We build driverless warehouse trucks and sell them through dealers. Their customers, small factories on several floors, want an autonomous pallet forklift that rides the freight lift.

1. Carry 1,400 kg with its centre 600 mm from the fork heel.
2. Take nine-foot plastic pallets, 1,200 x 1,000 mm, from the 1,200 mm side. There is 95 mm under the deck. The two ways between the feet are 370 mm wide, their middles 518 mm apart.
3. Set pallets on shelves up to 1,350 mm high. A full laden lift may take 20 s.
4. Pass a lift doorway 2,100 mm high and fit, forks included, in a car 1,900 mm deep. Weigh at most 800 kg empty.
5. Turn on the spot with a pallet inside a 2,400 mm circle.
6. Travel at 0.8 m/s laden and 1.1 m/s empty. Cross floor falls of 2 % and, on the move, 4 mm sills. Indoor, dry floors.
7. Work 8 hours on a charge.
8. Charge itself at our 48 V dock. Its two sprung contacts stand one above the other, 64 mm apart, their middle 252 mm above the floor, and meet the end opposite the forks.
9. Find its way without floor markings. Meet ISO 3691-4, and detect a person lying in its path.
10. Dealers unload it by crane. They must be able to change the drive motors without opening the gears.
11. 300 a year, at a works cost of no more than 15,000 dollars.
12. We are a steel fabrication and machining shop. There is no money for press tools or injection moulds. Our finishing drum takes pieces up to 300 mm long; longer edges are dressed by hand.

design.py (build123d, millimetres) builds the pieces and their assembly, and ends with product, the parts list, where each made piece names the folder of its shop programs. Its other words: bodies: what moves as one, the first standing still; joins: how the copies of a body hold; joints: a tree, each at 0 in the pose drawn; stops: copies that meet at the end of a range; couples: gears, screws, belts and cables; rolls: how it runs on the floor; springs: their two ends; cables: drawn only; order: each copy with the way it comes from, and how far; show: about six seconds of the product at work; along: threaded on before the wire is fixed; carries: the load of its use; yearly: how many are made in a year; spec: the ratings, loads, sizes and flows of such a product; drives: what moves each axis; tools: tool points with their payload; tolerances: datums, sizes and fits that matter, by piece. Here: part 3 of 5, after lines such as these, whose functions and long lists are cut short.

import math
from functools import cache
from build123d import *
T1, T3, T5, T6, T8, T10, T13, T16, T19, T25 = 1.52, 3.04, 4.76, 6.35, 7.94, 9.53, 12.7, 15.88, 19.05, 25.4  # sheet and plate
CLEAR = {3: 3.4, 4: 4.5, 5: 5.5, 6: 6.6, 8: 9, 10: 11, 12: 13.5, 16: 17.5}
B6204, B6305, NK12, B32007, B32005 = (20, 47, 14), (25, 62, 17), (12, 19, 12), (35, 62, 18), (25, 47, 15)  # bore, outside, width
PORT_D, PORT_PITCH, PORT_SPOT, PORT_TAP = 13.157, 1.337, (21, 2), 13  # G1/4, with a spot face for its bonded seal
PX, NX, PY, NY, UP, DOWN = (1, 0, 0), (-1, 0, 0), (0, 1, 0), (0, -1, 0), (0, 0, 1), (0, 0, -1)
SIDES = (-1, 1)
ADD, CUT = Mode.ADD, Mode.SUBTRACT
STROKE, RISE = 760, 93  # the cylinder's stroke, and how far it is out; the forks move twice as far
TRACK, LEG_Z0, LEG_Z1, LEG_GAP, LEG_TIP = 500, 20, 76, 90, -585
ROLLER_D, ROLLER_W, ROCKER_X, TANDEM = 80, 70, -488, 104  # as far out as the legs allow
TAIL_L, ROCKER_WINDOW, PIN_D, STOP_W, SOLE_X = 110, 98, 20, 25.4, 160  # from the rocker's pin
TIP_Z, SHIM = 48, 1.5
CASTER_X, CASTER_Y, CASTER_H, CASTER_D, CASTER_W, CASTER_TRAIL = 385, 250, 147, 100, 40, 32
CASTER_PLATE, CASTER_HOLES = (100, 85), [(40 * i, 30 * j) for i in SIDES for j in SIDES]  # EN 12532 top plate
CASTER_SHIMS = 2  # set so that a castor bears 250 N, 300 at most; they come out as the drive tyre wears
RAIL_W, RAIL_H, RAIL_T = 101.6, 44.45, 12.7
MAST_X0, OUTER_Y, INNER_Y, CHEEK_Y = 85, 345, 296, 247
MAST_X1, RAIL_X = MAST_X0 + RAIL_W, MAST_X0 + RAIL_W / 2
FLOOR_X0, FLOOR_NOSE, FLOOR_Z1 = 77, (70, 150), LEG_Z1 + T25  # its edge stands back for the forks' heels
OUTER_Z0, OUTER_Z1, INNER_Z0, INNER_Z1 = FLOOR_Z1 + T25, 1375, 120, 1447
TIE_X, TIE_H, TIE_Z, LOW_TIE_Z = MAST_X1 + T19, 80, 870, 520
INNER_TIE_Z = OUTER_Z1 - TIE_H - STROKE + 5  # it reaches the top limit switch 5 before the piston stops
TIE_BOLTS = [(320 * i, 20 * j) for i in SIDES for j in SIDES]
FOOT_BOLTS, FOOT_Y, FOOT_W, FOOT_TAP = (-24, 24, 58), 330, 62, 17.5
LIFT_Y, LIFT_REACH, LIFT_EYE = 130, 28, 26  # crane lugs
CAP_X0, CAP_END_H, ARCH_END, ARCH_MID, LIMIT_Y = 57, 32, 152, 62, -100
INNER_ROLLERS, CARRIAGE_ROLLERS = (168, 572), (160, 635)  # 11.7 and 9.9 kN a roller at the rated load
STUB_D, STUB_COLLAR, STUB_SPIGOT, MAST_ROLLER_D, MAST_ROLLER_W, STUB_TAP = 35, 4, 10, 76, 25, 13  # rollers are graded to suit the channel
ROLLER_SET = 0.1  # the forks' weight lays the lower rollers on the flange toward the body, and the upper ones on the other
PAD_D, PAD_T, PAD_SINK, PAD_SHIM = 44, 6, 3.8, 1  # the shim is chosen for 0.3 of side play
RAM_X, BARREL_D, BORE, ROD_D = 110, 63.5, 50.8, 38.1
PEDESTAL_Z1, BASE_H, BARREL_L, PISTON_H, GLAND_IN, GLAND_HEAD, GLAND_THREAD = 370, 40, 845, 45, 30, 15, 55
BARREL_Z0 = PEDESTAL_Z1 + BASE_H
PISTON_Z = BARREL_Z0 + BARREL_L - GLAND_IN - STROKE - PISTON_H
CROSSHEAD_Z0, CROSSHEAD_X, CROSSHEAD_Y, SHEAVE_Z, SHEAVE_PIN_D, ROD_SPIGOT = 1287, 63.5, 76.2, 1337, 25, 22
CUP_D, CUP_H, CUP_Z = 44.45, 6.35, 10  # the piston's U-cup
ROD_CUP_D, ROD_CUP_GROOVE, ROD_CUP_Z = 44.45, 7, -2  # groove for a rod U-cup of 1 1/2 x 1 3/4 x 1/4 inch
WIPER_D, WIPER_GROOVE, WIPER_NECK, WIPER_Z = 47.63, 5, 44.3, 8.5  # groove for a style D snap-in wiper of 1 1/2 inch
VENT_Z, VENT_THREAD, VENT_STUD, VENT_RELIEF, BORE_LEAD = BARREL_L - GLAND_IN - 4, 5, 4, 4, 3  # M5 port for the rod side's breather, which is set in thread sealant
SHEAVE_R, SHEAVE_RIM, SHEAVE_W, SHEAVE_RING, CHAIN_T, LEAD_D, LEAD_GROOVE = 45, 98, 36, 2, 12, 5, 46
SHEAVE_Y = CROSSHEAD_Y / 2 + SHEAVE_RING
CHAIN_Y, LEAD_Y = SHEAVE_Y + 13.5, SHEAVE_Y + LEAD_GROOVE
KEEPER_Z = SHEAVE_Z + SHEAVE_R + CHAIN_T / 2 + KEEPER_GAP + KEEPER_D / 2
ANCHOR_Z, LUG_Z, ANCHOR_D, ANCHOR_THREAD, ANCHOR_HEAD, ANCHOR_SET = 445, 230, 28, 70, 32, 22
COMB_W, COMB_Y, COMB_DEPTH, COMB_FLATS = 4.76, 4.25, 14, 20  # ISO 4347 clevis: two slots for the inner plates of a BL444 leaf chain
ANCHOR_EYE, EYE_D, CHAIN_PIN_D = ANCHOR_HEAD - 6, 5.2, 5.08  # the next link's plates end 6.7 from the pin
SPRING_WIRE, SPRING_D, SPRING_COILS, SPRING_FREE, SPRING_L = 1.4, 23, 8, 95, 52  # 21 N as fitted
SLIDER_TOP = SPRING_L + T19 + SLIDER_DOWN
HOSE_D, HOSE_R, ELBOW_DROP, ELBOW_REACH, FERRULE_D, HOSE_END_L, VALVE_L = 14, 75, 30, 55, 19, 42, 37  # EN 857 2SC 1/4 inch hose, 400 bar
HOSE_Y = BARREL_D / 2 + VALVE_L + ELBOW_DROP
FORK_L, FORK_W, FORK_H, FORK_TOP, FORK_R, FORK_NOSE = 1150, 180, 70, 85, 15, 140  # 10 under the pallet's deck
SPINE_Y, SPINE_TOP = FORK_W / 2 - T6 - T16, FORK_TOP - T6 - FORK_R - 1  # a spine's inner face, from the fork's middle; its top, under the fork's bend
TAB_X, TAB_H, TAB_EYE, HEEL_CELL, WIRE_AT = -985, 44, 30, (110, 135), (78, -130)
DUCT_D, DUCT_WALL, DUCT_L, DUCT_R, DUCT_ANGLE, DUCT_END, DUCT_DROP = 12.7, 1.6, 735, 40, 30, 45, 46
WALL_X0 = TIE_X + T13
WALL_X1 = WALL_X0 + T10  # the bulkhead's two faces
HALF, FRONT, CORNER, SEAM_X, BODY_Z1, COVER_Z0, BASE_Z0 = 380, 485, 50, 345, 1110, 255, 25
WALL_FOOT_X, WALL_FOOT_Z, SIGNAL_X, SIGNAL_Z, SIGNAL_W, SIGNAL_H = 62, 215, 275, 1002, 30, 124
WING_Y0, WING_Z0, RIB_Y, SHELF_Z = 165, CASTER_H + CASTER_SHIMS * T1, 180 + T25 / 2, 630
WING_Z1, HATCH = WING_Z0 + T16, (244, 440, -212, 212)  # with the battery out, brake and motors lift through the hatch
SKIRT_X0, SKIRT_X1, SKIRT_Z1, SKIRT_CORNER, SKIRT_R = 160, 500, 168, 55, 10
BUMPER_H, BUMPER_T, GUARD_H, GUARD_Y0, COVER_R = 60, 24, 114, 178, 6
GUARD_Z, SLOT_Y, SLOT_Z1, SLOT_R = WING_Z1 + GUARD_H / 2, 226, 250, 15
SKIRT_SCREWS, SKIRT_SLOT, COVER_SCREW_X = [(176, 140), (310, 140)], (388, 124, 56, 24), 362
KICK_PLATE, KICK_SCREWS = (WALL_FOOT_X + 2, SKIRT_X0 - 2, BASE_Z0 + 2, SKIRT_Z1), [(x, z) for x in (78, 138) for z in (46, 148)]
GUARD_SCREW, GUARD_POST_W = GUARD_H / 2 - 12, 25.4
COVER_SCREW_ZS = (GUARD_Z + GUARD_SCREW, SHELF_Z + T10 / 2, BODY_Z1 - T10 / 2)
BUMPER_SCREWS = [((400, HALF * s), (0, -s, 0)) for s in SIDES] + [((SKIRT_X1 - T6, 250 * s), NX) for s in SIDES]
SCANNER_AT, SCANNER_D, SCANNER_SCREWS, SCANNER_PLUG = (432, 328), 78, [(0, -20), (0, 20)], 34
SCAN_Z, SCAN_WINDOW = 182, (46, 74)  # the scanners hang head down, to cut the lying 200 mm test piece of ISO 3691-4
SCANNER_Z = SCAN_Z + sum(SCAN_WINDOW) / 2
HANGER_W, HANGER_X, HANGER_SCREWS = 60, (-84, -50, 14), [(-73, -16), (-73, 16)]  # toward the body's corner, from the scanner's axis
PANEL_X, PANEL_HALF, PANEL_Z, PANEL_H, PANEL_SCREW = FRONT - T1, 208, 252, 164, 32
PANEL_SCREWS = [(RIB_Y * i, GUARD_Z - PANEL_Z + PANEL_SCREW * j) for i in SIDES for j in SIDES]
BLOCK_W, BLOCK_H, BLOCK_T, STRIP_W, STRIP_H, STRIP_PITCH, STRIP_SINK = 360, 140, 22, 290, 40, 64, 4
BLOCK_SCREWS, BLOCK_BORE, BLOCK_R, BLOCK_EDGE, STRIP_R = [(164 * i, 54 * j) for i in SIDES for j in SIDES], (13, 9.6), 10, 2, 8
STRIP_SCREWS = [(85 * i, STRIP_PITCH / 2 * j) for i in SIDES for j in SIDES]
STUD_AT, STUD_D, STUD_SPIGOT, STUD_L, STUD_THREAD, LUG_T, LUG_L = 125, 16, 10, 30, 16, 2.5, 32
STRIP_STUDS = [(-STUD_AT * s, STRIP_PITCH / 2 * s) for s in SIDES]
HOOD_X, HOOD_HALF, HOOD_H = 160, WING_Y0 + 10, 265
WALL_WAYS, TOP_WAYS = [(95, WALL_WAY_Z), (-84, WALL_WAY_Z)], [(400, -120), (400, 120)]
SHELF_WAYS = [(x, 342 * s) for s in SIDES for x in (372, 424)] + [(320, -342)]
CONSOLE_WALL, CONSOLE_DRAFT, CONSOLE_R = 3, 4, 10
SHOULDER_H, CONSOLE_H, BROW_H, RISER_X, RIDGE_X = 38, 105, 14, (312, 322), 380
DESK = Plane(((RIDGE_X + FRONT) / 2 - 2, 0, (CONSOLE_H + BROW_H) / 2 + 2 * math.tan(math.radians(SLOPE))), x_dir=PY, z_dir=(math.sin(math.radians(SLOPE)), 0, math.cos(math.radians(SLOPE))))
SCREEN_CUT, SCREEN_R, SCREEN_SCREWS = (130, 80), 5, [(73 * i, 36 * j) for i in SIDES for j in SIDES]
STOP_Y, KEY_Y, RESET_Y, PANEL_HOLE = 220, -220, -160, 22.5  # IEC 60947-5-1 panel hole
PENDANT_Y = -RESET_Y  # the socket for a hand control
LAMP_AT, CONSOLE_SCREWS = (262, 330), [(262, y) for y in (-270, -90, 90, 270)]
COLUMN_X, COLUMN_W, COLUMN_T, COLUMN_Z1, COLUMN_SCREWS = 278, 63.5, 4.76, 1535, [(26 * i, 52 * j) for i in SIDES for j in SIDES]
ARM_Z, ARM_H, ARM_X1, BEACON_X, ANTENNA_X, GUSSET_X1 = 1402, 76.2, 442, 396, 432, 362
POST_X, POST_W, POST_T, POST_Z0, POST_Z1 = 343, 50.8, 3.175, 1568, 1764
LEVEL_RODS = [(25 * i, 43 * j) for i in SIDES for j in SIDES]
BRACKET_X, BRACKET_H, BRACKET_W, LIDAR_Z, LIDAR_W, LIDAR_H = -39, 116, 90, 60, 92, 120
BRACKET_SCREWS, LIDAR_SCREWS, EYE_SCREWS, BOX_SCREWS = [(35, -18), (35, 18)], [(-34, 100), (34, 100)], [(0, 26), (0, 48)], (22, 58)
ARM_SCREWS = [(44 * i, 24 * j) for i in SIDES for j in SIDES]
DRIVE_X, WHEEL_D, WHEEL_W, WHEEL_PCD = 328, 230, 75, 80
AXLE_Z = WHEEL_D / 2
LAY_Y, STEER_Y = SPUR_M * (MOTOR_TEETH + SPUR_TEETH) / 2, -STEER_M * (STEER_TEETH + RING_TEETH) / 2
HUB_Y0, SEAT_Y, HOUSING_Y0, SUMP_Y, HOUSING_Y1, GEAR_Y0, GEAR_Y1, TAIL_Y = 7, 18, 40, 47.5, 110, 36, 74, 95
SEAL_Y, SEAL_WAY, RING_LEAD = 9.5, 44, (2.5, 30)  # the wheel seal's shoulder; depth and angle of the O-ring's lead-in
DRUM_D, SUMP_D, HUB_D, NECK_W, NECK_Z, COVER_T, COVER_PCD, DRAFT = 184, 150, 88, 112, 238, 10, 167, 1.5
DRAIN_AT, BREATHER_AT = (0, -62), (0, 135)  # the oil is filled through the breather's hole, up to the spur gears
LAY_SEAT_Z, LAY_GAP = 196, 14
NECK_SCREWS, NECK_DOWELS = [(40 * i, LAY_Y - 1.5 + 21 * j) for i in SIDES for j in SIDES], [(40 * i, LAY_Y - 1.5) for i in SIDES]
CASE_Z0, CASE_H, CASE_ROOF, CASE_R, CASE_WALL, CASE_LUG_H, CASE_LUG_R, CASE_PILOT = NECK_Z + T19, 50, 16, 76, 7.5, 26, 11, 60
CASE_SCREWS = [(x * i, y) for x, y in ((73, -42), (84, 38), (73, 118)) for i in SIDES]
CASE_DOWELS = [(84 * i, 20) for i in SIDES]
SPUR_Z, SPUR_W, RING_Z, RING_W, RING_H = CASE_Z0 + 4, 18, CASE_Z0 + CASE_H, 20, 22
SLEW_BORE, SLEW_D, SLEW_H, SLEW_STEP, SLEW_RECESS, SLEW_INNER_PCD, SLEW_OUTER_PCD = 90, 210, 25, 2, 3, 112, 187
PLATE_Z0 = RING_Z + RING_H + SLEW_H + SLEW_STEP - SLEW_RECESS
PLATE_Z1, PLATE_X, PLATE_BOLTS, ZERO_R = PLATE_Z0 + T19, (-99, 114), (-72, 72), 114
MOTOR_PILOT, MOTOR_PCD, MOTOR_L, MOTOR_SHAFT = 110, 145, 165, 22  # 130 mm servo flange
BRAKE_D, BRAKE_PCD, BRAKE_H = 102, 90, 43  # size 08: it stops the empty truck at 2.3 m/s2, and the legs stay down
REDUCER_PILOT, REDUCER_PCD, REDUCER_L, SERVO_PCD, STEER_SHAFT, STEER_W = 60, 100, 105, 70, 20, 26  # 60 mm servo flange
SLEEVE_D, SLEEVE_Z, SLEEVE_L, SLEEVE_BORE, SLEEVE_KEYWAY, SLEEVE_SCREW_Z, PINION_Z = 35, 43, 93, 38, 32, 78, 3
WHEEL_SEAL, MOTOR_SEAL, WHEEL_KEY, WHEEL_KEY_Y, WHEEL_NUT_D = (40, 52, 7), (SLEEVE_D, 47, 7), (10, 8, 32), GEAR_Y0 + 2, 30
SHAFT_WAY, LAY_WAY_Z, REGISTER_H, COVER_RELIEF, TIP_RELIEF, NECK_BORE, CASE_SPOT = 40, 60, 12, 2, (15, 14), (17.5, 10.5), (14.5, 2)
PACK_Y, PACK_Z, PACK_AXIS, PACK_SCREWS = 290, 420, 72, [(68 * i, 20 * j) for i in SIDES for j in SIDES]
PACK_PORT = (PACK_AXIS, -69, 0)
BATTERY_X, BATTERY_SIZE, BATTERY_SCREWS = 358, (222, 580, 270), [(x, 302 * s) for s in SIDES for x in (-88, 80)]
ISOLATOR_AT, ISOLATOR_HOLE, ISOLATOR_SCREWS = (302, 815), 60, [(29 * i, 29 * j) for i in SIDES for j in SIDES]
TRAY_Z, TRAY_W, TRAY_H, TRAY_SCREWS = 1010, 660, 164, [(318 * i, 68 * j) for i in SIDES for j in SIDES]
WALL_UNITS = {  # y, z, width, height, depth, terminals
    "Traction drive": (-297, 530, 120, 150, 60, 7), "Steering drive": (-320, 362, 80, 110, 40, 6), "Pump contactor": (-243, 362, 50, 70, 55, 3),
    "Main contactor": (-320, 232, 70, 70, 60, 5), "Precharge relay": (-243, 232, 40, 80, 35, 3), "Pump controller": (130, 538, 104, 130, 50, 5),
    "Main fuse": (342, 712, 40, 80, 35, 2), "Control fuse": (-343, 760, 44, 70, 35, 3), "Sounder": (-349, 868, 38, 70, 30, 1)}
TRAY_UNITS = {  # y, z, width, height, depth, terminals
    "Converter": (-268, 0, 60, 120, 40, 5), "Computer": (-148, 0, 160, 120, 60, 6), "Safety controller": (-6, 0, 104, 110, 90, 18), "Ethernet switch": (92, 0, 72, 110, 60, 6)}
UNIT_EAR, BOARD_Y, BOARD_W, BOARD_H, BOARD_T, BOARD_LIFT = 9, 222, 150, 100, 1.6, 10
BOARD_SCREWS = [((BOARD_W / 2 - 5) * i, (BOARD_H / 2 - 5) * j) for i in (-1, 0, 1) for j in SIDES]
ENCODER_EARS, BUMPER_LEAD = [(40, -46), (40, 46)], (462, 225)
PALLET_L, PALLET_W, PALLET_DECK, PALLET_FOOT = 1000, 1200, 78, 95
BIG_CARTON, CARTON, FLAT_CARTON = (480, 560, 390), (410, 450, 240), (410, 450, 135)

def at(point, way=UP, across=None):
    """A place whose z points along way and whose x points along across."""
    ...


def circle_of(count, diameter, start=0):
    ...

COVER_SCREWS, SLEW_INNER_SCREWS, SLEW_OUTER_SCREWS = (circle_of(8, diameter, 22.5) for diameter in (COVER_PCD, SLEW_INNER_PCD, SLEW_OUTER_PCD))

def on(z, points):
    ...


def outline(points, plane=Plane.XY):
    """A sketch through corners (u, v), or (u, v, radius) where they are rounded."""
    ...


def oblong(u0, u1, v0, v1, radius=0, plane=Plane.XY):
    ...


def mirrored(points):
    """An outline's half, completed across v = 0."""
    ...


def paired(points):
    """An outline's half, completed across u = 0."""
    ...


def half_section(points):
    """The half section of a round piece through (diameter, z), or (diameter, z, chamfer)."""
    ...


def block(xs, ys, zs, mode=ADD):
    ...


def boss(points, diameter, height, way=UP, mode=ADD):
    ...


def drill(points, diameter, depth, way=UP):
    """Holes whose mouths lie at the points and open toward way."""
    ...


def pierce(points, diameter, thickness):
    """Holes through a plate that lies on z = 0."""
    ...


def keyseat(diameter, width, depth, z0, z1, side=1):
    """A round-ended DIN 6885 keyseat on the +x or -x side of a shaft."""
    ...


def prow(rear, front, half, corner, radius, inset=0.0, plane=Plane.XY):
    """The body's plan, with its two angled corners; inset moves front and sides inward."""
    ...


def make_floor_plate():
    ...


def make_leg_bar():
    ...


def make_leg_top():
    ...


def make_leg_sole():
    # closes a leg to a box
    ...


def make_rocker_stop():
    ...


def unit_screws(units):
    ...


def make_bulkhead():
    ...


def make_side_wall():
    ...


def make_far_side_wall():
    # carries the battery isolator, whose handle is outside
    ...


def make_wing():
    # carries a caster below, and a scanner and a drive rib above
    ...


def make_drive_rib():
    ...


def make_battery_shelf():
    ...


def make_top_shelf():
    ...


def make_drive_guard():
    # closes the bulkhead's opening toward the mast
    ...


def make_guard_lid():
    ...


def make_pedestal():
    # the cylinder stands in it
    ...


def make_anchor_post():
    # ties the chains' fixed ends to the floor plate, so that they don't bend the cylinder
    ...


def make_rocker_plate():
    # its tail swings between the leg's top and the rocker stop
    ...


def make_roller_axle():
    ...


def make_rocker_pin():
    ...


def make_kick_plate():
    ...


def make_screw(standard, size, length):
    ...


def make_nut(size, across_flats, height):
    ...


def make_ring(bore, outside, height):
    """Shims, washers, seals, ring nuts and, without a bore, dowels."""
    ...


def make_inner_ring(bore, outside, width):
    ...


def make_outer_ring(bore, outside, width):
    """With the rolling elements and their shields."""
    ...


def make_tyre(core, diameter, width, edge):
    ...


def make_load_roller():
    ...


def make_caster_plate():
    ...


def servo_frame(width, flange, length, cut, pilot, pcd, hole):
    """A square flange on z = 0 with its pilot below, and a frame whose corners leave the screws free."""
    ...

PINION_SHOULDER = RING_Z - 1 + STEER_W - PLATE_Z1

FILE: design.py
@cache
def make_reducer_output():
    end = PINION_SHOULDER - STEER_W + 0.5
    with BuildPart() as shaft:
        revolve(half_section([(0, end), (STEER_SHAFT - 0.02, end, 0.5), (STEER_SHAFT - 0.02, PINION_SHOULDER), (25, PINION_SHOULDER), (25, 30.1), (60, 30.1), (60, 48), (0, 48)]), Axis.Z)
        keyseat(STEER_SHAFT, 6, 3.5, end + 2, end + 24)
        drill([(0, 0, end)], 6, 17, DOWN)
    return shaft.part


@cache
def make_reducer_input():
    with BuildPart() as sun:
        revolve(half_section([(0, 48.2), (36, 48.2), (36, 61.9), (30, 61.9), (30, REDUCER_L - 6), (14, REDUCER_L - 6), (14, REDUCER_L - 30), (0, REDUCER_L - 30)]), Axis.Z)
        block((0, 9.3), (-2.5, 2.5), (REDUCER_L - 30, REDUCER_L), CUT)
    return sun.part


@cache
def make_steering_stator():
    with BuildPart() as stator:
        servo_frame(60, 7, 100, 20, 49.96, SERVO_PCD, CLEAR[5])
        revolve(half_section([(0, 100), (54, 100), (54, 124, 3), (0, 124)]), Axis.Z)
        boss([(20, 0, 80), (20, -8, 112), (20, 8, 112)], 14, 24, PX)
        revolve(half_section([(0, -3), (14.05, -3), (14.05, 12), (32, 12), (32, 88), (14.05, 88), (14.05, 100), (0, 100)]), Axis.Z, mode=CUT)
    return stator.part


@cache
def make_steering_rotor():
    with BuildPart() as rotor:
        revolve(half_section([(0, -30), (14, -30), (14, 12.1), (30, 12.1), (30, 87.9), (14, 87.9), (14, 98), (0, 98)]), Axis.Z)
        block((0, 9), (-2.5, 2.5), (-28, -8))
    return rotor.part


# ================================================================ bought: power, controls and sensors
@cache
def make_power_pack():
    # motor above, manifold with its lowering valve, tank below
    with BuildPart() as pack:
        block((0, 8), (-78, 78), (-32, 32))
        block((8, 2 * PACK_AXIS - 10), (-55, 55), (-30, 30))
        boss([(PACK_AXIS, 0, 30)], 108, 150)
        boss([(PACK_AXIS, 0, 180)], 114, 15)
        boss([(PACK_AXIS, 0, -30)], 124, 210, DOWN)
        boss([(2 * PACK_AXIS - 10, 0, 0)], 36, 45, PX)
        boss([(PACK_AXIS, -55, 0)], 22, 14, NY)
        drill([PACK_PORT], PORT_D, 15, NY)
        boss([(PACK_AXIS + 45, y, 150) for y in (-15, 15)], 10, 22, PX)
        boss([(PACK_AXIS + 55, 0, -60)], 26, 22, PX)
        drill([(8, *p) for p in PACK_SCREWS], CLEAR[8], 8, PX)
    return pack.part


BATTERY_POSTS = {"plus": (-14, 1, 125), "minus": (14, -1, 125), "charge": (66, -1, 125), "data": (66, -1, 175)}  # x, end, z


@cache
def make_battery():
    depth, width, height = BATTERY_SIZE
    with BuildPart() as battery:
        extrude(oblong(-depth / 2, depth / 2, -width / 2, width / 2, 8), height - 25)
        extrude(oblong(-depth / 2 - 1.5, depth / 2 + 1.5, -width / 2 - 1.5, width / 2 + 1.5, 9, Plane.XY.offset(height - 25)), 25)
        for x, y in BATTERY_SCREWS:
            block((x - 14, x + 14), (y - 14 * (y > 0) - 12 * (y < 0), y + 12 * (y > 0) + 14 * (y < 0)), (0, 4))
        pierce(BATTERY_SCREWS, CLEAR[8], 4)
        for x, s, z in BATTERY_POSTS.values():
            boss([(x, s * width / 2, z)], 22, 16, (0, s, 0))
        for s in SIDES:  # a handle at each end
            extrude(outline(paired([(62, s * width / 2), (62, s * (width / 2 + 38), 14)]), Plane.XY.offset(height - 44)), 14, dir=UP)
            extrude(outline(paired([(52, s * width / 2), (52, s * (width / 2 + 28), 6)]), Plane.XY.offset(height - 44)), 14, dir=UP, mode=CUT)
    return battery.part


@cache
def make_isolator():
    # its flange lies on z = 0 outside the wall, and its two studs are inside
    with BuildPart() as switch:
        extrude(oblong(-36, 36, -36, 36, 7), 4)
        boss([(0, 0, 4)], 54, 8)
        extrude(oblong(-26, 26, -6, 6, 5), 26)
        boss([(0, 0, 0)], ISOLATOR_HOLE - 2, 36, DOWN)
        boss([(0, s * 14, -36) for s in SIDES], 10, 16, DOWN)
        pierce(ISOLATOR_SCREWS, CLEAR[5], 4)
    return switch.part


def terminal_spots(width, height, count):
    rows = math.ceil(count / 7)
    row = count // rows
    return [((k % row - (row - 1) / 2) * (width - 8) / row, 17 * (k // row - (rows - 1) / 2) - height / 4) for k in range(count)]


@cache
def make_unit(name):
    # a cased electrical unit on a flange, with cooling slots and rows of keyed sockets
    _, _, width, height, depth, count = {**WALL_UNITS, **TRAY_UNITS}[name]
    with BuildPart() as unit:
        extrude(oblong(-width / 2, width / 2, -height / 2 - UNIT_EAR - 7, height / 2 + UNIT_EAR + 7, 4), 3)
        extrude(oblong(-width / 2, width / 2, -height / 2, height / 2, 4), depth)
        pierce([(0, s * (height / 2 + UNIT_EAR)) for s in SIDES], CLEAR[5], 3)
        with Locations((0, height / 5, depth)), GridLocations(9, 0, int(width / 9) - 1, 1):
            Box(4, 0.4 * height, 8, mode=CUT)
        with Locations(*on(depth, terminal_spots(width, height, count))):
            Box(min((width - 8) / count - 2, 16), 14, 16)
    return unit.part


@cache
def make_height_encoder():
    # the wire leaves upward on the z axis
    with BuildPart() as encoder:
        extrude(oblong(-7, 72, -30, 30, 5), 64)
        block((30, 50), (-54, 54), (0, 4))
        boss([(0, 0, 64)], 10, 14)
        boss([(55, 0, 64), (55, 18, 64)], 12, 12)
        pierce(ENCODER_EARS, CLEAR[5], 4)
    return encoder.part


@cache
def make_barrel_sensor():
    # M12 x 1, looking along +z
    with BuildPart() as sensor:
        revolve(half_section([(0, 0), (12, 0, 0.5), (12, -58), (9, -58), (9, -64), (0, -64)]), Axis.Z)
    return sensor.part


@cache
def make_scanner():
    """Its base is z = 0; the plug points to -x."""
    low, high = SCAN_WINDOW
    with BuildPart() as scanner:
        revolve(half_section([(0, 0), (SCANNER_D, 0), (SCANNER_D, low), (56, low), (70, high), (74, high), (74, high + 8, 2), (0, high + 8)]), Axis.Z)
        boss([(0, 0, SCANNER_PLUG)], 14, 48, NX)
        drill(on(0, SCANNER_SCREWS), 5, 10, DOWN)
    return scanner.part


@cache
def make_bumper():
    """A pressure-sensitive edge on an aluminium rail, bent to the skirt."""
    skin = (SKIRT_X0, SKIRT_X1, HALF + T6, SKIRT_CORNER, SKIRT_R + T6)
    with BuildPart() as bumper:
        extrude(prow(*skin[:4], 50, -BUMPER_T), BUMPER_H)
        fillet([e for e in bumper.edges().filter_by(Plane.XY) if e.center().X > SKIRT_X0 + 1], 16)
        extrude(prow(*skin), BUMPER_H, mode=CUT)
        for point, way in BUMPER_SCREWS:
            drill([Vector(*point, BUMPER_H / 2) - Vector(way) * T6], 6, 12, way)
    return bumper.part


@cache
def make_signal_lamp():
    """Its lens fills the side wall's slot; its flange lies on z = 0 behind the wall."""
    with BuildPart() as lamp:
        extrude(oblong(0.3 - SIGNAL_W / 2, SIGNAL_W / 2 - 0.3, 0.3 - SIGNAL_H / 2, SIGNAL_H / 2 - 0.3, 11.7), T10)
        extrude(oblong(-19, 19, -SIGNAL_H / 2 - 19, SIGNAL_H / 2 + 19, 6), -3)
        extrude(oblong(-13, 13, -50, 50, 4), -12)
        drill([(0, s * (SIGNAL_H / 2 + 12), 0) for s in SIDES], CLEAR[4], 3)
    return lamp.part


@cache
def make_panel_device(head, stem, thread=22):
    """Buttons, lamps, the antenna and the draw wire's end: a head of (diameter, z) on a threaded stem."""
    with BuildPart() as device:
        revolve(half_section([(0, -stem), (thread, -stem), (thread, 0), *head, (0, head[-1][1])]), Axis.Z)
    return device.part


STOP_HEAD = ((30, 0), (30, 10), (20, 10), (20, 16), (40, 16), (40, 24), (32, 29), (16, 31))
BUTTON, DOME = ((29, 0), (29, 9, 1), (22, 9), (22, 11)), ((44, 0), (44, 9), (39, 18), (28, 24), (12, 27))
BEACON, WHIP = ((50, 0), (50, 22), (47, 22), (47, 60), (42, 67), (28, 70)), ((15, 0), (15, 75), (13, 80), (13, 246), (8, 250))
FERRULE, SOCKET_CAP = ((8, 0), (8, 10), (4, 14)), ((28, 0), (28, 3), (24, 3), (24, 14))

@cache
def make_touch_screen():
    with BuildPart() as screen:
        extrude(oblong(-81, 81, -48, 48, 6), 9)
        chamfer(screen.faces().sort_by(Axis.Z)[-1].edges(), 2)
        block((-58, 58), (-35, 35), (8, 9), CUT)
        extrude(oblong(1 - SCREEN_CUT[0] / 2, SCREEN_CUT[0] / 2 - 1, 1 - SCREEN_CUT[1] / 2, SCREEN_CUT[1] / 2 - 1, 5), -24)
        drill(on(0, SCREEN_SCREWS), 4, 6.5, DOWN)
    return screen.part


@cache
def make_obstacle_camera():
    with BuildPart() as camera:
        extrude(oblong(-53, 53, -ARM_H / 2, ARM_H / 2, 5), 4)
        extrude(oblong(-37, 37, -ARM_H / 2, ARM_H / 2, 5), 58)
        drill([(u, -8, 58) for u in (-20, 0, 20)], 14, 2)
        pierce(ARM_SCREWS, CLEAR[5], 4)
    return camera.part


@cache
def make_lidar():
    """Its back is x = 0; the plug block hangs under it."""
    half = LIDAR_W / 2
    with BuildPart() as lidar:
        extrude(outline(mirrored([(0, half, 4), (LIDAR_W, half, 30)])), 52)
        fillet([e for e in lidar.edges().group_by(Axis.Z)[0] if e.center().X > 1], 3.5)
        with Locations((half, 0, 52)):
            Cone(half - 6, half - 2, LIDAR_H - 66, align=(Align.CENTER, Align.CENTER, Align.MIN))
        boss([(half, 0, LIDAR_H - 14)], LIDAR_W, 14)
        chamfer(lidar.edges().group_by(Axis.Z)[-1], 3)
        block((6, 42), (-28, 28), (-42, 0))
        drill([(0, y, z - LIDAR_Z) for y, z in LIDAR_SCREWS], 5, 9, NX)
    return lidar.part


@cache
def make_load_camera():
    with BuildPart() as camera:
        extrude(outline([(0, 6), (-22, 6, 6), (-37, 40, 10), (-37, 82, 10), (0, 96)], Plane.XZ), 24, both=True)
        drill([(-37, y, 62) for y in (-11, 11)], 14, 2, NX)
        drill([(0, *p) for p in EYE_SCREWS], 4, 9, PX)
    return camera.part


@cache
def make_junction_box():
    with BuildPart() as box:
        extrude(oblong(-22, 22, 8, 72, 5), 30)
        pierce([(0, v) for v in BOX_SCREWS], CLEAR[3], 30)
    return box.part


# ================================================================ the load
@cache
def make_pallet():
    """Nine-foot plastic pallet; the deck's underside is z = 0."""
    feet = [((PALLET_L / 2 - 82) * i, (PALLET_W / 2 - 82) * j) for i in (-1, 0, 1) for j in (-1, 0, 1)]
    with BuildPart() as pallet:
        extrude(oblong(-PALLET_L / 2, PALLET_L / 2, -PALLET_W / 2, PALLET_W / 2, 30), PALLET_DECK)
        extrude(oblong(-PALLET_L, PALLET_L, -PALLET_W, PALLET_W, 0, Plane.XY.offset(26)) - oblong(8 - PALLET_L / 2, PALLET_L / 2 - 8, 8 - PALLET_W / 2, PALLET_W / 2 - 8, 22, Plane.XY.offset(26)), 26, mode=CUT)
        foot = loft([oblong(-r, r, -r, r, 28, Plane.XY.offset(z)) for r, z in ((46, -PALLET_FOOT), (72, 0))], ruled=True, mode=Mode.PRIVATE)
        with Locations(*feet):
            add(foot)
        with Locations((0, 0, PALLET_DECK / 2)), GridLocations(158, 184, 6, 6):
            Box(140, 166, PALLET_DECK, mode=CUT)
    return pallet.part


@cache
def make_carton(size):
    length, width, height = size
    with BuildPart() as carton:
        Box(length, width, height, align=(Align.CENTER, Align.CENTER, Align.MIN))
        chamfer(carton.edges(), 4)
        block((-1, 1), (-width / 2, width / 2), (height - 3, height), CUT)
    return carton.part


# ================================================================ where each copy stands
def lying(z, x=0, y=0):
    return Pos(x, y, z)


def facing(x, y=0, z=0):
    """For a plate across the truck, from x toward the body end."""
    return at((x, y, z), PX, PY)


def edgewise(y, thickness, x=0, z=0):
    """For a plate along the truck, centred on y."""
    return at((x, y + thickness / 2, z), NY, PX)


def spread(frames, points, z=0.0, flip=False):
    """Places at the points of each frame; flip turns them over."""
    return [frame * at((*p, z), DOWN if flip else UP) for frame in frames for p in points]


def along(frames, *offsets):
    return [frame * Pos(0, 0, z) for frame in frames for z in offsets]


LIFTED = 2 * RISE
LEGS = [s * TRACK / 2 for s in SIDES]
HERE, MIDDLE, QUARTER = Location(), [(0, 0)], Rot(0, 0, 90)
ROLLERS = [at((ROCKER_X + i * TANDEM / 2, y, ROLLER_D / 2), PY) for y in LEGS for i in SIDES]
CASTERS = [Pos(CASTER_X, s * CASTER_Y, 0) for s in SIDES]
CASTER_HUBS = [c * at((CASTER_TRAIL, 0, CASTER_D / 2), PY) for c in CASTERS]
HANGERS = [Pos(SCANNER_AT[0], s * SCANNER_AT[1], WING_Z1) * Rot(0, 0, 45 * s) for s in SIDES]
SCANNERS = spread(HANGERS, MIDDLE, SCANNER_Z - WING_Z1, True)
STUBS = [at((RAIL_X - i * ROLLER_SET, s * y, z + rise), (0, s, 0))
         for y, rise, heights in ((INNER_Y, RISE, INNER_ROLLERS), (CHEEK_Y, LIFTED, CARRIAGE_ROLLERS)) for s in SIDES for i, z in zip(SIDES, heights)]
SHEAVES = [at((RAM_X, s * SHEAVE_Y, SHEAVE_Z + RISE), (0, s, 0)) for s in SIDES]
ANCHORS = [Pos(x, s * CHAIN_Y, z + T19) for x, z in ((RAM_X + SHEAVE_R, ANCHOR_Z), (RAM_X - SHEAVE_R, LUG_Z + LIFTED)) for s in SIDES]
ANCHOR_PINS = [a * at((0, 0, ANCHOR_SET + ANCHOR_EYE), PY) for a in ANCHORS]
SLIDERS = [lying(LUG_Z + LIFTED - SPRING_L, RAM_X - SHEAVE_R, s * LEAD_Y) for s in SIDES]
GLAND, PISTON, PORT = lying(BARREL_Z0 + BARREL_L, RAM_X), lying(PISTON_Z + RISE, RAM_X), at((RAM_X, BARREL_D / 2, PEDESTAL_Z1 + BASE_H / 2), PY)
UNIT, STEERING = Pos(DRIVE_X, 0, 0), Pos(DRIVE_X, STEER_Y, PLATE_Z1) * QUARTER
HOUSING, AXLE = at((DRIVE_X, 0, AXLE_Z), PY, NX), at((DRIVE_X, 0, AXLE_Z), PY, UP)
LAY, MOTOR = Pos(DRIVE_X, LAY_Y, 0) * QUARTER, Pos(DRIVE_X, 0, PLATE_Z1)
SIDE_COVER, BRAKE, SERVO = HOUSING * Pos(0, 0, HOUSING_Y1), MOTOR * Pos(0, 0, MOTOR_L), Pos(DRIVE_X, STEER_Y, PLATE_Z1 + REDUCER_L)
PANEL, TRAY, WALL = facing(PANEL_X, z=PANEL_Z), facing(WALL_X1, z=TRAY_Z), facing(WALL_X1)
BOARD = TRAY * Pos(BOARD_Y, 0, T8 + BOARD_LIFT)
PACK, BATTERY, ENCODER = Pos(WALL_X1, PACK_Y, PACK_Z), lying(SHELF_Z + T10, BATTERY_X), lying(FLOOR_Z1, *WIRE_AT)
ISOLATOR, HOSE_END = at((ISOLATOR_AT[0], HALF, ISOLATOR_AT[1]), PY), PACK * at(PACK_PORT, NY)
ELBOW = at((RAM_X, HOSE_Y - ELBOW_DROP, PORT.position.Z), PY, (HOSE_END.position.X - RAM_X, 0, PACK_Z - PORT.position.Z))
STUDS = spread([PANEL], STRIP_STUDS, T6 + BLOCK_T - STRIP_SINK, True)
LUGS = [stud * Pos(0, 0, STUD_L) * Rot(0, 0, 180) for stud in STUDS]
FORKS = [lying(FORK_TOP + LIFTED, 0, y) for y in LEGS]
DUCTS = [fork * at((0, -s * (FORK_W + DUCT_D) / 2, -DUCT_DROP), (0, 0, s)) for fork, s in zip(FORKS, SIDES)]
SIGNALS = [at((SIGNAL_X, s * (HALF - T10), SIGNAL_Z), (0, s, 0)) for s in SIDES]
DESK_TOP = lying(BODY_Z1) * DESK.location
DEVICES = [DESK_TOP * Pos(y, 0, 0) for y in (STOP_Y, KEY_Y, RESET_Y)] + [lying(BODY_Z1 + SHOULDER_H, LAMP_AT[0], s * LAMP_AT[1]) for s in SIDES] + [DESK_TOP * Pos(PENDANT_Y, 0, 0)]
POST_FOOT, BRACKET, ARM_END = lying(POST_Z0, POST_X), lying(POST_Z1 + T6, POST_X), facing(ARM_X1, z=ARM_Z)
JUNCTION = at((POST_X - POST_W / 2, 0, POST_Z0 + T6), NX, NY)
TAB_Z = FORK_TOP - T6 + LIFTED
PHOTOCELLS = [at((TAB_X - 20, y, TAB_Z - TAB_EYE), NX) for y in LEGS] + [at((1, HEEL_CELL[0], HEEL_CELL[1] + LIFTED), NX)]
PROXIMITY = [at((TIE_X - 4, LIMIT_Y, OUTER_Z1 - TIE_H / 2), NX), at((DRIVE_X, ZERO_R, RING_Z + RING_W + 8), DOWN)]
SENSOR_SEATS = (20 + T6, 20 + T6, T13 - 1, T13 + 4, PLATE_Z1 - RING_Z - RING_W - 8)  # from each sensor's face to its lock nut
PALLET = lying(FORK_TOP + LIFTED, -PALLET_L / 2 - 2)
STACK = PALLET_DECK + BIG_CARTON[2]
MAST_ROLLER = (STUB_D, MAST_ROLLER_D, MAST_ROLLER_W)

BEARINGS = {  # sizes, name, places
    "Roller bearing": (B6204, "BEARING 6204", along(ROLLERS, -ROLLER_W / 2, ROLLER_W / 2 - 14)),
    "Pinion bearing": (B6204, "cylindrical roller bearing NJ 204", along([LAY], LAY_SEAT_Z, NECK_Z - 14)),
    "Hub bearing": (B32007, "tapered roller bearing 32007", along([AXLE], SEAT_Y)),
    "Tail bearing": (B32005, "tapered roller bearing 32005", along([AXLE], TAIL_Y)),
    "Sheave bearing": (B6305, "ball bearing 6305-2RS", along(SHEAVES, 0, SHEAVE_W - 17)),
    "Mast roller": (MAST_ROLLER, "mast roller bearing 35 x 76 x 25", along(STUBS, STUB_COLLAR))}

SCREWS = {  # standard, size, length, places
    "Caster screw": ("ISO4762", 8, 25, spread(CASTERS, CASTER_HOLES, CASTER_H - 8, True)),
    "Pin screw": ("ISO4026", 8, 16, [lying((ROLLER_D + PIN_D - 0.06) / 2 + 16, ROCKER_X, y + s * (LEG_GAP + T19) / 2) for y in LEGS for s in SIDES]),
    "Mast bolt": ("ISO4762", 10, 20, spread([facing(WALL_X1, z=TIE_Z)], TIE_BOLTS)),
    "Foot bolt": ("ISO4762", 12, 40, spread([HERE], [(RAIL_X + x, FOOT_Y * s) for x in FOOT_BOLTS for s in SIDES], LEG_Z1, True)),
    "Pad screw": ("ISO10642", 6, 16, along(STUBS, STUB_COLLAR + MAST_ROLLER_W + PAD_SHIM + PAD_T - 0.38)),
    "Pedestal screw": ("ISO4762", 8, 20, [at((RAM_X, -BARREL_D / 2, PEDESTAL_Z1 - 15), NY)]),
    "Rod screw": ("ISO4026", 8, 16, [at((RAM_X - 12.4 - 16, 0, CROSSHEAD_Z0 + ROD_SPIGOT / 2 + RISE), NX)]),
    "Drive bolt": ("ISO4762", 12, 40, spread([UNIT], [(x, s * RIB_Y) for x in PLATE_BOLTS for s in SIDES], PLATE_Z1)),
    "Outer ring screw": ("ISO4762", 8, 40, spread([UNIT], SLEW_OUTER_SCREWS, PLATE_Z1)),
    "Inner ring screw": ("ISO4762", 8, 50, spread([UNIT], SLEW_INNER_SCREWS, RING_Z + RING_H + SLEW_H - 9)),
    "Motor screw": ("ISO4762", 8, 25, spread([MOTOR], circle_of(4, MOTOR_PCD, 45), 12)),
    "Brake screw": ("ISO4762", 5, 55, spread([BRAKE], circle_of(3, BRAKE_PCD), BRAKE_H)),
    "Encoder screw": ("ISO4762", 4, 10, spread([BRAKE], circle_of(2, 72, 90), BRAKE_H + 3)),
    "Reducer screw": ("ISO4762", 6, 20, spread([STEERING], circle_of(4, REDUCER_PCD, 45), 10)),
    "Servo screw": ("ISO4762", 5, 16, spread([SERVO], circle_of(4, SERVO_PCD, 45), 7)),
    "Sleeve screw": ("ISO4026", 5, 6, [UNIT * QUARTER * at((-(MOTOR_SHAFT - 0.02) / 2 - 6, 0, CASE_Z0 + SLEEVE_SCREW_Z), NX)]),
    "Pinion screw": ("ISO4762", 6, 16, spread([STEERING], MIDDLE, PINION_SHOULDER - STEER_W - 2, True)),
    "Zero flag": ("ISO4762", 6, 12, spread([UNIT], [(0, ZERO_R)], RING_Z + RING_W)),
    "Neck screw": ("ISO4762", 10, 25, spread([UNIT], NECK_SCREWS, CASE_Z0 - NECK_BORE[1])),
    "Case screw": ("ISO4762", 8, 40, spread([UNIT], CASE_SCREWS, CASE_Z0 + CASE_LUG_H - CASE_SPOT[1])),
    "Side cover screw": ("ISO4762", 6, 20, spread([SIDE_COVER], COVER_SCREWS, COVER_T)),
    "Wheel stud": ("ROD", 12, 40, spread([AXLE], circle_of(5, WHEEL_PCD), -37, True)),
    "Skirt screw": ("ISO7380", 8, 16, [at((x, s * (HALF + T6), z), (0, s, 0)) for s in SIDES for x, z in SKIRT_SCREWS]),
    "Bumper screw": ("ISO4762", 6, 16, [at((*p, BASE_Z0 + BUMPER_H / 2), way) for p, way in BUMPER_SCREWS]),
    "Guard screw": ("ISO7380", 5, 10, [at((COVER_SCREW_X, s * (HALF - T1), GUARD_Z - GUARD_SCREW), (0, s, 0)) for s in SIDES]),
    "Cover screw": ("ISO7380", 5, 10, [at((COVER_SCREW_X, s * HALF, z), (0, s, 0)) for s in SIDES for z in COVER_SCREW_ZS]),
    "Console screw": ("ISO7380", 5, 10, spread([HERE], CONSOLE_SCREWS, BODY_Z1 + SHOULDER_H)),
    "Screen screw": ("ISO4762", 4, 8, spread([DESK_TOP], SCREEN_SCREWS, -CONSOLE_WALL, True)),
    "Column screw": ("ISO4762", 8, 20, spread([Pos(COLUMN_X, 0, 0)], COLUMN_SCREWS, BODY_Z1 + T10)),
    "Levelling rod": ("ROD", 8, 50, spread([Pos(POST_X, 0, 0)], LEVEL_RODS, COLUMN_Z1 + 50.5)),
    "Camera screw": ("ISO4762", 5, 10, spread([ARM_END], ARM_SCREWS, T6 + 4)),
    "Bracket screw": ("ISO4762", 6, 12, spread([BRACKET], BRACKET_SCREWS, T5)),
    "Lidar screw": ("ISO4762", 5, 12, [BRACKET * at((BRACKET_X, *p), NX) for p in LIDAR_SCREWS]),
    "Load camera screw": ("ISO4762", 4, 12, [BRACKET * at((BRACKET_X + T5, *p), PX) for p in EYE_SCREWS]),
    "Junction screw": ("ISO4762", 3, 35, spread([JUNCTION], [(0, v) for v in BOX_SCREWS], 30)),
    "Wall unit screw": ("ISO4762", 5, 10, spread([WALL], unit_screws(WALL_UNITS), 3)),
    "Tray unit screw": ("ISO4762", 5, 10, spread([TRAY], unit_screws(TRAY_UNITS), T8 + 3)),
    "Tray screw": ("ISO4762", 6, 16, spread([TRAY], TRAY_SCREWS, T8)),
    "Board screw": ("ISO4762", 3, 6, spread([BOARD], BOARD_SCREWS, BOARD_T)),
    "Pack screw": ("ISO4762", 8, 16, spread([facing(WALL_X1, PACK_Y, PACK_Z)], PACK_SCREWS, 8)),
    "Battery screw": ("ISO4762", 8, 12, spread([BATTERY], BATTERY_SCREWS, 4)),
    "Scanner screw": ("ISO4762", 5, 12, spread(HANGERS, SCANNER_SCREWS, SCANNER_Z - WING_Z1 + T5)),
    "Hanger screw": ("ISO4762", 6, 16, spread(HANGERS, HANGER_SCREWS, T5)),
    "Isolator screw": ("ISO7380", 5, 12, spread([ISOLATOR], ISOLATOR_SCREWS, 4)),
    "Kick plate screw": ("ISO7380", 6, 12, [at((x, s * (HALF + T3), z), (0, s, 0)) for s in SIDES for x, z in KICK_SCREWS]),
    "Height encoder screw": ("ISO4762", 5, 12, spread([ENCODER], ENCODER_EARS, 4)),
    "Lamp screw": ("ISO4762", 4, 10, spread(SIGNALS, [(0, s * (SIGNAL_H / 2 + 12)) for s in SIDES], -3, True)),
    "Panel screw": ("ISO7380", 8, 20, spread([PANEL], PANEL_SCREWS, T6)),
    "Block screw": ("ISO4762", 6, 20, spread([PANEL], BLOCK_SCREWS, T6 + BLOCK_T - BLOCK_BORE[1] + 1.6)),
    "Contact screw": ("ISO10642", 5, 30, spread([PANEL], STRIP_SCREWS, T6 + BLOCK_T - STRIP_SINK + T5))}

NUTS = {  # name, (size, across flats, height), places
    "Anchor nut": ("ISO4032 M16", (16, 24, 14.8), spread(ANCHORS, MIDDLE, -T19, True)),
    "Anchor lock nut": ("ISO4035 M16", (16, 24, 8), ANCHORS),
    "Wheel nut": ("ISO4032 M12", (12, 18, 10.8), spread([AXLE], circle_of(5, WHEEL_PCD), -22, True)),
    "Pinion nut": ("ISO4035 M16x1.5", (16, 24, 8), along([LAY], SPUR_Z + SPUR_W)),
    "Lower levelling nut": ("ISO4032 M8", (8, 13, 6.8), spread([POST_FOOT], LEVEL_RODS, -6.8)),
    "Upper levelling nut": ("ISO4032 M8", (8, 13, 6.8), spread([POST_FOOT], LEVEL_RODS, T6)),
    "Contact nut": ("ISO4032 M5", (5, 8, 4.7), spread([PANEL], STRIP_SCREWS, T6 - 1, True)),
    "Stud nut": ("ISO4032 M8", (8, 13, 6.8), along(LUGS, LUG_T + 2)),
    "Sensor nut": ("ISO4035 M12x1", (12, 18, 6), [place * at((0, 0, -reach), DOWN) for place, reach in zip(PHOTOCELLS + PROXIMITY, SENSOR_SEATS)])}

PLACES = {
    "Floor plate": [lying(LEG_Z1)], "Bulkhead": [facing(WALL_X0)], "Pedestal": [lying(FLOOR_Z1, RAM_X)],
    "Drive guard": [lying(FLOOR_Z1)], "Guard lid": [lying(FLOOR_Z1 + HOOD_H)],
    "Leg bar": [edgewise(y + s * (LEG_GAP + T19) / 2, T19) for y in LEGS for s in SIDES],
    "Leg top": [lying(LEG_Z1 - T13, ROCKER_X + ROCKER_WINDOW, y) for y in LEGS], "Leg sole": [lying(LEG_Z0, ROCKER_X + SOLE_X, y) for y in LEGS],
    "Rocker stop": [at((ROCKER_X + ROCKER_WINDOW + STOP_W / 2, y, LEG_Z0 + T6 / 2), PY) for y in LEGS],
    "Anchor post": [lying(FLOOR_Z1, HOOD_X - T16 / 2)], "Anchor plate": [lying(ANCHOR_Z, RAM_X)],
    "Side wall": [edgewise(T10 / 2 - HALF, T10)], "Far side wall": [edgewise(HALF - T10 / 2, T10)], "Kick plate": [edgewise(s * (HALF + T3 / 2), T3) for s in SIDES],
    "Wing": [at((0, 0, WING_Z1), DOWN), lying(WING_Z0)], "Drive rib": [edgewise(s * RIB_Y, T25) for s in SIDES],
    "Battery shelf": [lying(SHELF_Z)], "Top shelf": [lying(BODY_Z1 - T10)],
    "Rocker plate": [edgewise(y + s * (ROLLER_W / 2 + SHIM + T8 / 2), T8, ROCKER_X, ROLLER_D / 2) for y in LEGS for s in SIDES],
    "Roller axle": ROLLERS, "Load roller": ROLLERS, "Load tyre": ROLLERS, "Roller shim": along(ROLLERS, -ROLLER_W / 2 - SHIM, ROLLER_W / 2),
    "Rocker pin": [at((ROCKER_X, y, ROLLER_D / 2), PY) for y in LEGS],
    "Caster plate": CASTERS, "Caster fork": CASTERS, "Caster wheel": CASTER_HUBS, "Caster tyre": CASTER_HUBS, "Caster shim": along(CASTERS, *[CASTER_H + k * T1 for k in range(CASTER_SHIMS)]),
    "Skirt": [lying(BASE_Z0)], "Bumper": [lying(BASE_Z0)], "Cover": [lying(COVER_Z0)], "Console": [lying(BODY_Z1)],
    "Scanner guard": [lying(GUARD_Z)], "Near scanner guard": [lying(GUARD_Z)], "Safety scanner": SCANNERS, "Scanner hanger": HANGERS, "Signal lamp": SIGNALS,
    "Guard post": [lying(GUARD_Z, SEAM_X + GUARD_POST_W / 2, s * (HALF - T1 - T3 - T10 / 2)) for s in SIDES],
    "Charging panel": [PANEL], "Block washer": spread([PANEL], BLOCK_SCREWS, T6 + BLOCK_T - BLOCK_BORE[1]), "Charging block": along([PANEL], T6),
    "Charging plate": [PANEL * Pos(0, s * STRIP_PITCH / 2, T6 + BLOCK_T - STRIP_SINK) * Rot(0, 0, 180 * (s < 0)) for s in SIDES], "Contact washer": spread([PANEL], STRIP_SCREWS, T6, True),
    "Contact stud": STUDS, "Cable lug": LUGS, "Stud washer": along(LUGS, LUG_T),
    "Outer upright": [at((RAIL_X, s * OUTER_Y, OUTER_Z0), UP, (-s, 0, 0)) for s in SIDES],
    "Back bar": [lying(OUTER_Z0, MAST_X1 + T19 / 2, s * (OUTER_Y - RAIL_H / 2)) for s in SIDES],
    "Mast foot": [lying(FLOOR_Z1, RAIL_X, s * FOOT_Y) for s in SIDES],
    "Mast low tie": [facing(TIE_X, z=LOW_TIE_Z)], "Mast tie": [facing(TIE_X, z=TIE_Z)], "Mast top tie": [facing(TIE_X, z=OUTER_Z1 - TIE_H / 2)],
    "Lifting lug": [edgewise(s * LIFT_Y, T13, WALL_X0, OUTER_Z1 - TIE_H / 2) for s in SIDES], "Chain keeper": [at((RAM_X, 0, KEEPER_Z + RISE), PY)],
    "Inner upright": [at((RAIL_X, s * INNER_Y, INNER_Z0 + RISE), UP, (-s, 0, 0)) for s in SIDES],
    "Inner tie": [facing(MAST_X1, z=INNER_TIE_Z + RISE)], "Arch tie": [facing(MAST_X1, z=INNER_Z1 + RISE)], "Mast cap": [lying(INNER_Z1 + RISE)],
    "Cap end": [edgewise(s * (INNER_Y + T10 / 2), T10, z=INNER_Z1 + RISE) for s in SIDES], "Crosshead": [lying(CROSSHEAD_Z0 + RISE, RAM_X)],
    "Roller stub": STUBS, "Pad shim": along(STUBS, STUB_COLLAR + MAST_ROLLER_W), "Thrust pad": along(STUBS, STUB_COLLAR + MAST_ROLLER_W + PAD_SHIM),
    "Sheave": SHEAVES, "Sheave pin": [at((RAM_X, 0, SHEAVE_Z + RISE), PY)], "Sheave ring": along(SHEAVES, -SHEAVE_RING, 17), "Circlip": along(SHEAVES, SHEAVE_W),
    "Chain anchor": along(ANCHORS, ANCHOR_SET), "Anchor pin": ANCHOR_PINS, "Anchor clip": along(ANCHOR_PINS, -COMB_FLATS / 2 - 0.82),
    "Barrel": [lying(BARREL_Z0, RAM_X)], "Cylinder base": [lying(PEDESTAL_Z1, RAM_X)], "Vent breather": [facing(RAM_X + BARREL_D / 2, z=BARREL_Z0 + VENT_Z)],
    "Gland": [GLAND], "Rod seal": along([GLAND], ROD_CUP_Z + (ROD_CUP_GROOVE - CUP_H) / 2), "Rod wiper": along([GLAND], WIPER_Z),
    "Piston": [PISTON], "Piston seal": along([PISTON], CUP_Z + 0.15), "Piston rod": along([PISTON], PISTON_H),
    "Burst valve": [PORT], "Port seal": along([PORT], -PORT_SPOT[1]), "Hose elbow": [ELBOW], "Hose end": [HOSE_END],
    "Cable gland": [lying(ANCHOR_Z + T19, RAM_X + SHEAVE_R, s * LEAD_Y) for s in SIDES] + along(SLIDERS, SLIDER_TOP + 2.5) + [lying(WING_Z1, BUMPER_LEAD[0], -BUMPER_LEAD[1])],
    "Lead slider": SLIDERS, "Lead spring": SLIDERS, "Slider washer": along(SLIDERS, SLIDER_TOP),
    "Carriage plate": [facing(0, z=LIFTED)], "Cheek": [edgewise(s * (CHEEK_Y - T16 / 2), T16, z=LIFTED) for s in SIDES], "Chain lug": [lying(LUG_Z + LIFTED)],
    "Fork": FORKS, "Heel plate": along(FORKS, -T6), "Lead duct": DUCTS, "Tip tab": [facing(TAB_X, y, TAB_Z) for y in LEGS],
    "Fork spine": [edgewise(y + s * (SPINE_Y + T16 / 2), T16, z=LIFTED) for y in LEGS for s in SIDES],
    "Photocell": PHOTOCELLS, "Proximity switch": PROXIMITY, "Height encoder": [ENCODER], "Wire end": [at((*WIRE_AT, LUG_Z + LIFTED), DOWN)],
    "Gear housing": [HOUSING], "Side cover": [SIDE_COVER], "Cover seal": along([SIDE_COVER], -5), "Oil plug": spread([SIDE_COVER], [DRAIN_AT], COVER_T),
    "Tail shim": [SIDE_COVER], "Breather": spread([UNIT], [BREATHER_AT], RING_Z),
    "Wheel shaft": [AXLE], "Wheel seal": along([AXLE], SEAL_Y), "Wheel key": [AXLE * Rot(0, 0, turn) * Pos(12.5, 0, WHEEL_KEY_Y) for turn in (0, 180)], "Bevel gear": along([AXLE], LAY_Y), "Lock nut": along([AXLE], GEAR_Y1),
    "Drive wheel": [AXLE], "Drive tyre": [AXLE],
    "Bevel pinion": [at((DRIVE_X, LAY_Y, AXLE_Z), DOWN, PY)], "Pinion spacer": along([LAY], LAY_SEAT_Z + 14), "Spur gear": along([LAY], SPUR_Z), "Spur key": [LAY * Pos(6.5, 0, SPUR_Z + SPUR_W - 33)],
    "Case floor": along([UNIT], NECK_Z), "Spur case": along([UNIT], CASE_Z0), "Motor seal": along([UNIT], RING_Z - 3), "Tip bearing outer": along([UNIT], CASE_Z0 - NK12[2]),
    "Neck dowel": spread([UNIT], NECK_DOWELS, NECK_Z - 10), "Case dowel": spread([UNIT], CASE_DOWELS, CASE_Z0 - 10),
    "Motor pinion": along([UNIT * QUARTER], CASE_Z0), "Motor key": [MOTOR * QUARTER * Pos(7.5, 0, -51)], "Ring gear": along([UNIT * QUARTER], RING_Z),
    "Slewing inner ring": along([UNIT], RING_Z + RING_H), "Slewing outer ring": along([UNIT], RING_Z + RING_H), "Drive plate": along([UNIT], PLATE_Z0),
    "Traction stator": [MOTOR], "Traction rotor": [MOTOR * QUARTER], "Brake magnet": [BRAKE], "Brake disc": [BRAKE * QUARTER], "Traction encoder": along([BRAKE], BRAKE_H),
    "Reducer case": [STEERING], "Reducer output": [STEERING], "Reducer input": [STEERING], "Steering stator": [SERVO], "Steering rotor": [SERVO * QUARTER],

    "Steering pinion": along([STEERING], PINION_SHOULDER - STEER_W), "Steering key": [STEERING * Pos(6.5, 0, PINION_SHOULDER - STEER_W + 2.5)],
    "Pinion washer": along([STEERING], PINION_SHOULDER - STEER_W - 2),
    "Power pack": [PACK], "Battery": [BATTERY], "Isolator": [ISOLATOR], "Electronics plate": [TRAY], "IO board": [BOARD], "Board spacer": spread([BOARD], BOARD_SCREWS, -BOARD_LIFT),
    **{name: [WALL * Pos(y, z, 0)] for name, (y, z, *_) in WALL_UNITS.items()}, **{name: [TRAY * Pos(y, z, T8)] for name, (y, z, *_) in TRAY_UNITS.items()},
    "Grommet": spread([facing(WALL_X0)], WALL_WAYS) + spread([HERE], SHELF_WAYS, SHELF_Z) + spread([HERE], TOP_WAYS, BODY_Z1 - T10),
    "Console spacer": spread([HERE], CONSOLE_SCREWS, BODY_Z1), "Touch screen": [DESK_TOP], "Stop button": DEVICES[:1], "Key switch": DEVICES[1:2], "Reset button": DEVICES[2:3],
    "Shoulder lamp": DEVICES[3:5], "Pendant socket": DEVICES[5:], "Ring nut": spread(DEVICES, MIDDLE, -CONSOLE_WALL, True),
    "Column grommet": [at((COLUMN_X + 12, -COLUMN_W / 2, OUTER_Z1 - TIE_H / 2), PY)],
    "Column foot": [lying(BODY_Z1, COLUMN_X)], "Column": [lying(BODY_Z1 + T10, COLUMN_X)], "Column head": [lying(COLUMN_Z1, POST_X)],
    "Column gusset": [edgewise(s * (COLUMN_W + T5) / 2, T5, COLUMN_X, COLUMN_Z1) for s in SIDES],
    "Sensor arm": [facing(COLUMN_X + COLUMN_W / 2, z=ARM_Z)], "Arm end": [ARM_END], "Obstacle camera": along([ARM_END], T6),
    "Beacon": [lying(ARM_Z + ARM_H / 2, BEACON_X)], "Antenna": [lying(ARM_Z + ARM_H / 2, ANTENNA_X)],
    "Post foot": [POST_FOOT], "Post": along([POST_FOOT], T6), "Post top": [lying(POST_Z1, POST_X)], "Lidar bracket": [BRACKET], "Junction box": [JUNCTION],
    "Lidar": [BRACKET * Pos(BRACKET_X + T5, 0, LIDAR_Z)], "Load camera": [BRACKET * Pos(BRACKET_X, 0, 0)],
    "Pallet": [PALLET], "Big carton": spread([PALLET], [((BIG_CARTON[0] + 4) / 2 * i, (BIG_CARTON[1] + 4) / 2 * j) for i in SIDES for j in SIDES], PALLET_DECK),
    "Carton": spread([PALLET], [(15, -175), (15, 280)], STACK), "Flat carton": spread([PALLET], [(10, 25)], STACK + CARTON[2]),
    **{name: row[-1] for name, row in {**SCREWS, **NUTS}.items()},
    **{f"{name} {ring}": row[-1] for name, row in BEARINGS.items() for ring in ("inner", "outer")}}


def placed(name, piece):
    return [place * piece for place in PLACES[name]]


def screws(name):
    return placed(name, make_screw(*SCREWS[name][:3]))


def nuts(name):
    return placed(name, make_nut(*NUTS[name][1]))


def rings(name):
    bearing, _, ring = name.rpartition(" ")
    return placed(name, (make_inner_ring if ring == "inner" else make_outer_ring)(*BEARINGS[bearing][0]))


if __name__ == "__main__":
    assembly = Compound(children=[
        *placed("Floor plate", make_floor_plate()),  # Floor plate
        *placed("Bulkhead", make_bulkhead()),  # Bulkhead
        *placed("Pedestal", make_pedestal()),  # Pedestal
        *placed("Drive guard", make_drive_guard()),  # Drive guard
        *placed("Guard lid", make_guard_lid()),  # Guard lid
        *placed("Leg bar", make_leg_bar()),  # Leg bar
        *placed("Leg top", make_leg_top()),  # Leg top
        *placed("Leg sole", make_leg_sole()),  # Leg sole
        *placed("Rocker stop", make_rocker_stop()),  # Rocker stop
        *placed("Anchor post", make_anchor_post()),  # Anchor post
        *placed("Side wall", make_side_wall()),  # Side wall
        *placed("Far side wall", make_far_side_wall()),  # Far side wall
        *placed("Kick plate", make_kick_plate()),  # Kick plate
        *placed("Wing", make_wing()),  # Wing
        *placed("Drive rib", make_drive_rib()),  # Drive rib
        *placed("Battery shelf", make_battery_shelf()),  # Battery shelf
        *placed("Top shelf", make_top_shelf()),  # Top shelf
        *placed("Rocker plate", make_rocker_plate()),  # Rocker plate
        *placed("Roller axle", make_roller_axle()),  # Roller axle
        *placed("Load roller", make_load_roller()),  # Load roller
        *placed("Load tyre", make_tyre(60, ROLLER_D, ROLLER_W, 3)),  # Load tyre
        *placed("Roller shim", make_ring(20.1, 28, SHIM)),  # Roller shim
        *placed("Rocker pin", make_rocker_pin()),  # Rocker pin
        *placed("Caster plate", make_caster_plate()),  # Caster plate
